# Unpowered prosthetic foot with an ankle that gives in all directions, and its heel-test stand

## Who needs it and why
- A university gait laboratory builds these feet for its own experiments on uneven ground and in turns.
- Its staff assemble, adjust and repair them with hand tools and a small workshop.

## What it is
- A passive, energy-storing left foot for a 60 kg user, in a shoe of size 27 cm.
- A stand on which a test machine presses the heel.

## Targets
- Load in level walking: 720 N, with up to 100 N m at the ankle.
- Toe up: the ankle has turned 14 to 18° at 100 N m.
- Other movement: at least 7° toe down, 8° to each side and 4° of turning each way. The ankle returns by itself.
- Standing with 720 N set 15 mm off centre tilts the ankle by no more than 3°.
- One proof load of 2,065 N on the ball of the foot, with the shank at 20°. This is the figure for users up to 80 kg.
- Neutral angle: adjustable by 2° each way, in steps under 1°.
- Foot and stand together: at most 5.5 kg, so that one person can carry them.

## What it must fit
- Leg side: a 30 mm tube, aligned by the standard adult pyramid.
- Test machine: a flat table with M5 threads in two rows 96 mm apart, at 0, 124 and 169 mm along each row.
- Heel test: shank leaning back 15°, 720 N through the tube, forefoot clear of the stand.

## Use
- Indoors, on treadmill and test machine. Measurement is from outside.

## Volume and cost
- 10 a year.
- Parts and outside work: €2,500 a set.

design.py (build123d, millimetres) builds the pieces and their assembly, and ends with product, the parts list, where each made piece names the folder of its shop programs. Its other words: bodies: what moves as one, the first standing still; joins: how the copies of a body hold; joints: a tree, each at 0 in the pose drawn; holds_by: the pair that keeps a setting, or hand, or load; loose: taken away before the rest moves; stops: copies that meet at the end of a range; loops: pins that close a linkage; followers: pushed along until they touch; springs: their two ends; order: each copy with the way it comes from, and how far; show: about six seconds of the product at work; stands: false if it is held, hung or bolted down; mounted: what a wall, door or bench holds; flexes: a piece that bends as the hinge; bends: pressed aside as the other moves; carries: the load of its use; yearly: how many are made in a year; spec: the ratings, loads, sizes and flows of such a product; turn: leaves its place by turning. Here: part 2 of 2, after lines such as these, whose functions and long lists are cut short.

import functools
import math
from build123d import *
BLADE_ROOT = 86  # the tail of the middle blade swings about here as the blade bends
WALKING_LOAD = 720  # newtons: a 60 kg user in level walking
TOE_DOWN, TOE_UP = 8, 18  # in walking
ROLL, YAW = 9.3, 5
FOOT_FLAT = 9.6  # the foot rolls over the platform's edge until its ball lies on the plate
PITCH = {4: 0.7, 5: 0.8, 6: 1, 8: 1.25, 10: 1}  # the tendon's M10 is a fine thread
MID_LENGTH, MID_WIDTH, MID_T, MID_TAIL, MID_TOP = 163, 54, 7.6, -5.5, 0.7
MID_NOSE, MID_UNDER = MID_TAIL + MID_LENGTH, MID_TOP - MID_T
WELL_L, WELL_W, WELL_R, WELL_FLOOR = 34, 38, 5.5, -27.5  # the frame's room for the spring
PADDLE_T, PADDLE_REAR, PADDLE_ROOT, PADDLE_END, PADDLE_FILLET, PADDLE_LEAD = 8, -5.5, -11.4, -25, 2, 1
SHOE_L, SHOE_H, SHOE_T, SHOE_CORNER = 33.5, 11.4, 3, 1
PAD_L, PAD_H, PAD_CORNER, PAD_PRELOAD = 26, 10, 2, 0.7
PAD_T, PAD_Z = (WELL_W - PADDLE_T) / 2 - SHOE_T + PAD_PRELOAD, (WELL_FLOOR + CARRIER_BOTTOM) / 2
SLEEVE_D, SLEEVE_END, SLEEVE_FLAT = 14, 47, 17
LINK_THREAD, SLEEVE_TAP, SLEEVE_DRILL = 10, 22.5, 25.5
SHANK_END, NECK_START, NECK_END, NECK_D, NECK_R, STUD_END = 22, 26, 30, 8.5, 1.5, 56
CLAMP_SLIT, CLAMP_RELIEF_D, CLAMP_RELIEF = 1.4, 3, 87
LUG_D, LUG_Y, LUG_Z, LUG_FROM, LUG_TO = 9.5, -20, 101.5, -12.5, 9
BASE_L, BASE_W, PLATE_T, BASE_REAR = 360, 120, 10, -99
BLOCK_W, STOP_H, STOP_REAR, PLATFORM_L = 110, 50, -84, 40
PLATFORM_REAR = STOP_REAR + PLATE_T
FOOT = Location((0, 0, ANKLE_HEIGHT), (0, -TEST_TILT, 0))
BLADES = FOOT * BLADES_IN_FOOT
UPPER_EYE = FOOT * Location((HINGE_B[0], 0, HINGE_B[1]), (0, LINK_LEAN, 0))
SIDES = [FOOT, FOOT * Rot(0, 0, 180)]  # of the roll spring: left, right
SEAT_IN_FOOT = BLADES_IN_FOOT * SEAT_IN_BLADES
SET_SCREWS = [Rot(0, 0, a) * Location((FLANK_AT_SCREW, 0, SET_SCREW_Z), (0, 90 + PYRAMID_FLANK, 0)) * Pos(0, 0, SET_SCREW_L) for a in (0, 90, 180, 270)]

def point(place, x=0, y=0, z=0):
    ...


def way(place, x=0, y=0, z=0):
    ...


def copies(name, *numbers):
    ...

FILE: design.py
def thread(m, start, end, male=False):
    return {"male": male, "d": m, "pitch": PITCH[m], "from": list(start), "to": list(end)}


def put(names, direction, travel):
    return {"put": [names] if isinstance(names, str) else names, "from": direction, "travel": travel}


CARBON, LAMINATE, ALLOY, ALLOY_STEEL = "carbon fibre", "phenolic laminate", "aluminium 7075-T6", "alloy steel 42CrMo4"
BLACK_PLASTIC, BLACK, BEARING = "#1d1e20 plastic", "#1d1e20 anodised aluminium", "spherical plain bearing GE 10 C, 10 x 19 x 9, PTFE lined"
UP, DOWN, LEFT, RIGHT = [0, 0, 1], [0, 0, -1], [0, 1, 0], [0, -1, 0]
SHANK_UP, SHANK_DOWN, FORWARD = way(FOOT, z=1), way(FOOT, z=-1), way(FOOT, x=1)
BLADE_UP, BLADE_DOWN, SEAT_DOWN = way(BLADES, z=1), way(BLADES, z=-1), way(FOOT * SEAT_IN_FOOT, z=-1)
LINK_UP = way(UPPER_EYE, z=1)
SHOES = ("left shoe", "right shoe")

product = {
    "name": "Passive three-blade prosthetic foot with spherical ankle, on its heel-test platform",
    "yearly": 10,
    "pieces": {
        "Base plate": {"folder": "base_plate", "material": "steel C45", "finish": "#66666a steel"},
        "Heel platform": {"folder": "heel_platform", "material": "aluminium 6061-T6", "finish": "aluminium"},
        "Back stop": {"folder": "back_stop", "material": "aluminium 6061-T6", "finish": "aluminium"},
        "Foot shell": {"folder": "foot_shell", "material": "rubber", "finish": "#bd8a6c plastic"},
        "Middle blade": {"folder": "middle_blade", "material": CARBON, "finish": BLACK_PLASTIC},
        "Upper blade": {"folder": "upper_blade", "material": CARBON, "finish": BLACK_PLASTIC},
        "Ankle frame": {"folder": "ankle_frame", "material": ALLOY, "finish": "aluminium"},
        "Roll shoe": {"folder": "roll_shoe", "material": "phosphor bronze", "finish": "bronze"},
        "Roll pad": {"folder": "roll_pad", "material": "TPU", "finish": "#b3261e plastic"},
        "Socket carrier": {"folder": "socket_carrier", "material": ALLOY, "finish": "aluminium"},
        "Socket cup": {"folder": "socket_cup", "material": LAMINATE, "finish": BLACK_PLASTIC},
        "Socket cap": {"folder": "socket_cap", "material": ALLOY, "finish": BLACK},
        "Ball stud": {"folder": "ball_stud", "material": ALLOY, "finish": BLACK},
        "Tube connector": {"folder": "tube_connector", "material": ALLOY, "finish": "aluminium"},
        "Upper link": {"folder": "upper_link", "material": ALLOY_STEEL, "finish": "steel",
                       "threads": [thread(LINK_THREAD, (0, 0, SLEEVE_END), (0, 0, SLEEVE_END - SLEEVE_TAP))]},
        "Lower link": {"folder": "lower_link", "material": ALLOY_STEEL, "finish": "steel",
                       "threads": [thread(LINK_THREAD, (0, 0, STUD_END), (0, 0, NECK_END), male=True)]},
        "Hinge washer": {"folder": "hinge_washer", "material": "stainless steel 303", "finish": "stainless steel"},
        "Spring holder": {"folder": "spring_holder", "material": ALLOY, "finish": "aluminium"},
        "Lower blade": {"bought": "split-toe sole blade of a commercial prosthetic foot, carbon epoxy, size 27, left, 60 kg class", "material": CARBON,
                        "finish": BLACK_PLASTIC, "grams": 97},
        "Pyramid adapter": {"bought": "prosthetic four-hole pyramid adapter, adult, titanium", "material": "titanium grade 2", "finish": "stainless steel", "grams": 70},
        "Shank connector": {"bought": "prosthetic tube clamp adapter for a 30 mm pylon, titanium", "material": "titanium grade 2", "finish": "#8e9094 steel", "grams": 80,
                            "threads": [*(thread(8, point(place), point(place, z=-7)) for place in SET_SCREWS),
                                        thread(5, (-CLAMP_SLIT / 2, LUG_Y, LUG_Z), (LUG_FROM, LUG_Y, LUG_Z))]},
        "Bearing outer ring": {"bought": BEARING, "material": "bearing steel 100Cr6", "finish": "steel", "grams": 6},
        "Bearing inner ring": {"bought": BEARING, "material": "bearing steel 100Cr6", "finish": "chrome", "grams": 6},
        "Forefoot bolt": {"bought": "ISO7380 M8x32", "finish": "blackened steel"},
        "Forefoot nut": {"bought": "ISO4032 M8", "finish": "blackened steel"},
        "Blade washer": {"bought": "ISO7089 M8"},
        "Frame bolt": {"bought": "ISO7380 M8x18", "finish": "blackened steel"},
        "Socket screw": {"bought": "ISO7380 M4x10", "finish": "zinc steel"},
        "Stem dowel": {"bought": "ISO2338 3x8"},
        "Connector screw": {"bought": "ISO4762 M6x20", "finish": "blackened steel"},
        "Adapter screw": {"bought": "ISO10642 M6x12"},
        "Pyramid set screw": {"bought": "ISO4026 M8x12", "finish": "blackened steel"},
        "Pylon clamp screw": {"bought": "ISO4762 M5x20", "finish": "blackened steel"},
        "Lock nut": {"bought": "ISO4035 M10x1"},
        "Upper pin": {"bought": "hardened and ground pin, 8 g6 x 28", "material": "bearing steel 100Cr6", "finish": "steel", "grams": 11},
        "Lower pin": {"bought": "hardened and ground pin, 8 g6 x 22", "material": "bearing steel 100Cr6", "finish": "steel", "grams": 9},
        "Pin set screw": {"bought": "ISO4026 M4x6"},
        "Holder washer": {"bought": "ISO7089 M6"},
        "Holder screw": {"bought": "ISO7380 M6x16", "finish": "blackened steel"},
        "Platform screw": {"bought": "ISO4762 M5x12"},
    },
    "bodies": {
        "platform": ["Base plate-1", "Heel platform-1", "Back stop-1", *copies("Platform screw", 1, 2, 3, 4)],
        "foot": ["Ankle frame-1", "Socket carrier-1", "Socket cup-1", "Socket cap-1", *copies("Socket screw", 1, 2, 3, 4),
                 "Upper blade-1", "Middle blade-1", "Lower blade-1", "Foot shell-1",
                 *copies("Frame bolt", 1, 2), *copies("Forefoot bolt", 1, 2), *copies("Forefoot nut", 1, 2), *copies("Blade washer", 1, 2, 3, 4, 5, 6)],
        "shank": ["Ball stud-1", "Stem dowel-1", "Tube connector-1", "Connector screw-1", "Pyramid adapter-1", *copies("Adapter screw", 1, 2, 3, 4), "Shank connector-1",
                  *copies("Pyramid set screw", 1, 2, 3, 4), "Pylon clamp screw-1", "Upper pin-1", "Pin set screw-1", "Bearing inner ring-1", *copies("Hinge washer", 1, 2)],
        "tendon": ["Upper link-1", "Lower link-1", "Lock nut-1", *copies("Bearing outer ring", 1, 2)],
        "holder": ["Spring holder-1", *copies("Holder screw", 1, 2), *copies("Holder washer", 1, 2), "Lower pin-1", "Bearing inner ring-2", *copies("Hinge washer", 3, 4)],
        "left shoe": ["Roll shoe-1", "Roll pad-1"],
        "right shoe": ["Roll shoe-2", "Roll pad-2"],
    },
    # The shell is stretched over the sole blade: a pocket takes the toe, and a 5 mm lip snaps over the heel
    "joins": [["Ball stud-1", "Tube connector-1", "clamp"], ["Stem dowel-1", "Ball stud-1", "press"], ["Socket cup-1", "Socket carrier-1", "glue"],
              *([f"Roll pad-{k}", f"Roll shoe-{k}", "glue"] for k in (1, 2)),
              ["Bearing outer ring-1", "Upper link-1", "press"], ["Bearing outer ring-2", "Lower link-1", "press"],
              *([washer, "Bearing inner ring-1", "glue"] for washer in copies("Hinge washer", 1, 2)),
              *([washer, "Bearing inner ring-2", "glue"] for washer in copies("Hinge washer", 3, 4)), ["Foot shell-1", "Lower blade-1", "snap"]],
    "joints": [
        # The heel only rests on the platform. The test machine sets it down toe up, rolls it on to its ball and lifts it off
        {"name": "heel", "type": "turn-slide", "on": "platform", "moves": "foot", "at": [PLATFORM_REAR + PLATFORM_L, 0, 2 * PLATE_T], "axis": UP, "about": LEFT,
         "range": {"slide": [0, STOP_H], "turn": [0, FOOT_FLAT]}, "loose": True, "holds_by": "load"},
        # Ground force moves the ankle; the blades bring it back fore and aft, the roll pads in roll and yaw. Fore and aft it has no stop:
        # its range here is that of walking, and the proof load takes it on to 23 degrees, where the blades lie on each other
        {"name": "ankle", "type": "ball", "on": "foot", "moves": "shank", "at": point(FOOT), "axis": SHANK_UP,
         "range": {"tilt": [-ROLL, ROLL], "lean": [-TOE_UP, TOE_DOWN], "turn": [-YAW, YAW]}, "holds_by": "load"},
        {"name": "upper hinge", "type": "ball", "on": "shank", "moves": "tendon", "at": point(UPPER_EYE), "axis": LINK_UP},
        {"name": "middle blade", "type": "hinge", "on": "foot", "moves": "holder", "at": point(BLADES, x=BLADE_ROOT, z=MID_UNDER + MID_T / 2), "axis": LEFT,
         "range": [-6, 13], "flexes": "Middle blade-1"},
        # Each shoe lies between the well's floor and the carrier, and its pad keeps it on the paddle; it also tips with the paddle
        *({"name": name, "type": "slide", "on": "foot", "moves": name, "at": point(side, y=PADDLE_T / 2, z=PAD_Z), "axis": way(side, y=1), "range": [-PAD_PRELOAD, 4.5]}
          for name, side in zip(SHOES, SIDES)),
    ],
    "followers": [{"joint": name, "between": [f"Roll shoe-{k + 1}", "Ball stud-1"], "toward": -1} for k, name in enumerate(SHOES)],
    "stops": [{"joint": "ankle.tilt", "at": angle, "between": ["Ball stud-1", "Socket cap-1"]} for angle in (-ROLL, ROLL)]
    + [{"joint": "heel.turn", "at": FOOT_FLAT, "between": ["Foot shell-1", "Base plate-1"]}],
    "loops": [{"type": "ball", "between": ["tendon", "holder"], "at": point(BLADES), "axis": LEFT}],
    "bends": [["Foot shell-1", "Spring holder-1"]],  # toe down, the holder presses into the soft rim of the heel
    "springs": [{"copy": f"Roll pad-{k + 1}", "from": ["foot", point(side, y=WELL_W / 2, z=PAD_Z)], "to": [name, point(side, y=PADDLE_T / 2 + SHOE_T, z=PAD_Z)]}
                for k, (name, side) in enumerate(zip(SHOES, SIDES))],
    "order": [
        {"put": ["Base plate-1"]},
        put("Back stop-1", UP, 20), put(copies("Platform screw", 3, 4), DOWN, 20),
        put("Heel platform-1", UP, 60), put(copies("Platform screw", 1, 2), UP, 60),
        {"group": "spring", "steps": [
            {"put": ["Spring holder-1"]},
            {"group": "lower eye", "steps": [{"put": ["Lower link-1"]}, put(["Bearing outer ring-2", "Bearing inner ring-2"], RIGHT, 15),
                                             put("Hinge washer-3", LEFT, 10), put("Hinge washer-4", RIGHT, 10)]},
            put("@lower eye", BLADE_UP, 30), put("Lower pin-1", RIGHT, 45),
            put("Middle blade-1", way(BLADES, x=1), 30), put(copies("Holder washer", 1, 2), BLADE_UP, 15), put(copies("Holder screw", 1, 2), BLADE_UP, 25),
            put("Lock nut-1", LINK_UP, 30),
            {"group": "upper eye", "steps": [{"put": ["Upper link-1"]}, put(["Bearing outer ring-1", "Bearing inner ring-1"], LEFT, 15),
                                             put("Hinge washer-1", LEFT, 10), put("Hinge washer-2", RIGHT, 10)]},
            put("@upper eye", LINK_UP, 25)]},
        {"group": "ankle", "steps": [
            {"put": ["Ankle frame-1"]},
            {"group": "left pad", "steps": [{"put": ["Roll shoe-1"]}, put("Roll pad-1", LEFT, 10)]}, put("@left pad", SHANK_UP, 35),
            {"group": "right pad", "steps": [{"put": ["Roll shoe-2"]}, put("Roll pad-2", RIGHT, 10)]}, put("@right pad", SHANK_UP, 35),
            {"group": "socket", "steps": [{"put": ["Socket carrier-1"]}, put("Socket cup-1", SHANK_UP, 20)]}, put("@socket", SHANK_UP, 25),
            {"group": "stud", "steps": [{"put": ["Ball stud-1"]}, put("Stem dowel-1", SHANK_UP, 10)]}, put("@stud", SHANK_UP, 35), put("Socket cap-1", SHANK_UP, 55),
            put(copies("Socket screw", 1, 2, 3, 4), SHANK_UP, 15), put("Upper blade-1", SEAT_DOWN, 15),
            put(copies("Blade washer", 3, 4), SEAT_DOWN, 10), put(copies("Frame bolt", 1, 2), SEAT_DOWN, 25)]},
        {"group": "foot", "steps": [
            {"put": ["Lower blade-1"]}, put("@spring", BLADE_UP, 30), put("@ankle", FORWARD, 120),
            put(copies("Blade washer", 5, 6), BLADE_DOWN, 10), put(copies("Forefoot bolt", 1, 2), BLADE_DOWN, 35),
            put(copies("Blade washer", 1, 2), BLADE_UP, 15), put(copies("Forefoot nut", 1, 2), BLADE_UP, 15),
            put("Tube connector-1", SHANK_UP, 35), put("Upper pin-1", RIGHT, 40), put("Pin set screw-1", SHANK_DOWN, 10),
            put("Connector screw-1", RIGHT, 30), put("Pyramid adapter-1", SHANK_UP, 15), put(copies("Adapter screw", 1, 2, 3, 4), SHANK_UP, 20),
            put("Shank connector-1", SHANK_UP, 25), *(put(f"Pyramid set screw-{k + 1}", way(FOOT * place, z=1), 20) for k, place in enumerate(SET_SCREWS)),
            put("Pylon clamp screw-1", FORWARD, 30),
            {"put": ["Foot shell-1"], "path": [[0, 0, -8], [270, 0, 0]]}]},
        put("@foot", UP, 60),
    ],
    "show": [{"move": {"heel.turn": FOOT_FLAT, "ankle.lean": TOE_DOWN}, "seconds": 0.8}, {"move": {"ankle.lean": -TOE_UP}, "seconds": 1.3},
             {"move": {"ankle.lean": 0, "ankle.tilt": ROLL}, "seconds": 0.8}, {"move": {"ankle.tilt": -ROLL}, "seconds": 0.7},
             {"move": {"ankle.tilt": 0, "ankle.turn": YAW}, "seconds": 0.6}, {"move": {"ankle.turn": -YAW}, "seconds": 0.5},
             {"move": {"ankle.turn": 0, "heel.turn": 0}, "seconds": 0.8}],
    "stands": False,
    # The plate is bolted to the test machine's table, and its ram presses on the shank connector
    "mounted": ["Base plate-1"],
    "carries": [{"on": ["Shank connector-1"], "newtons": WALKING_LOAD}],
    "spec": {"grams": 4950, "loads": [{"on": "Lower blade-1", "newtons": WALKING_LOAD, "way": SHANK_UP, "at": point(BLADES, x=190, z=-8)}, {"joint": "ankle.lean", "newton_metres": 100}]},
}
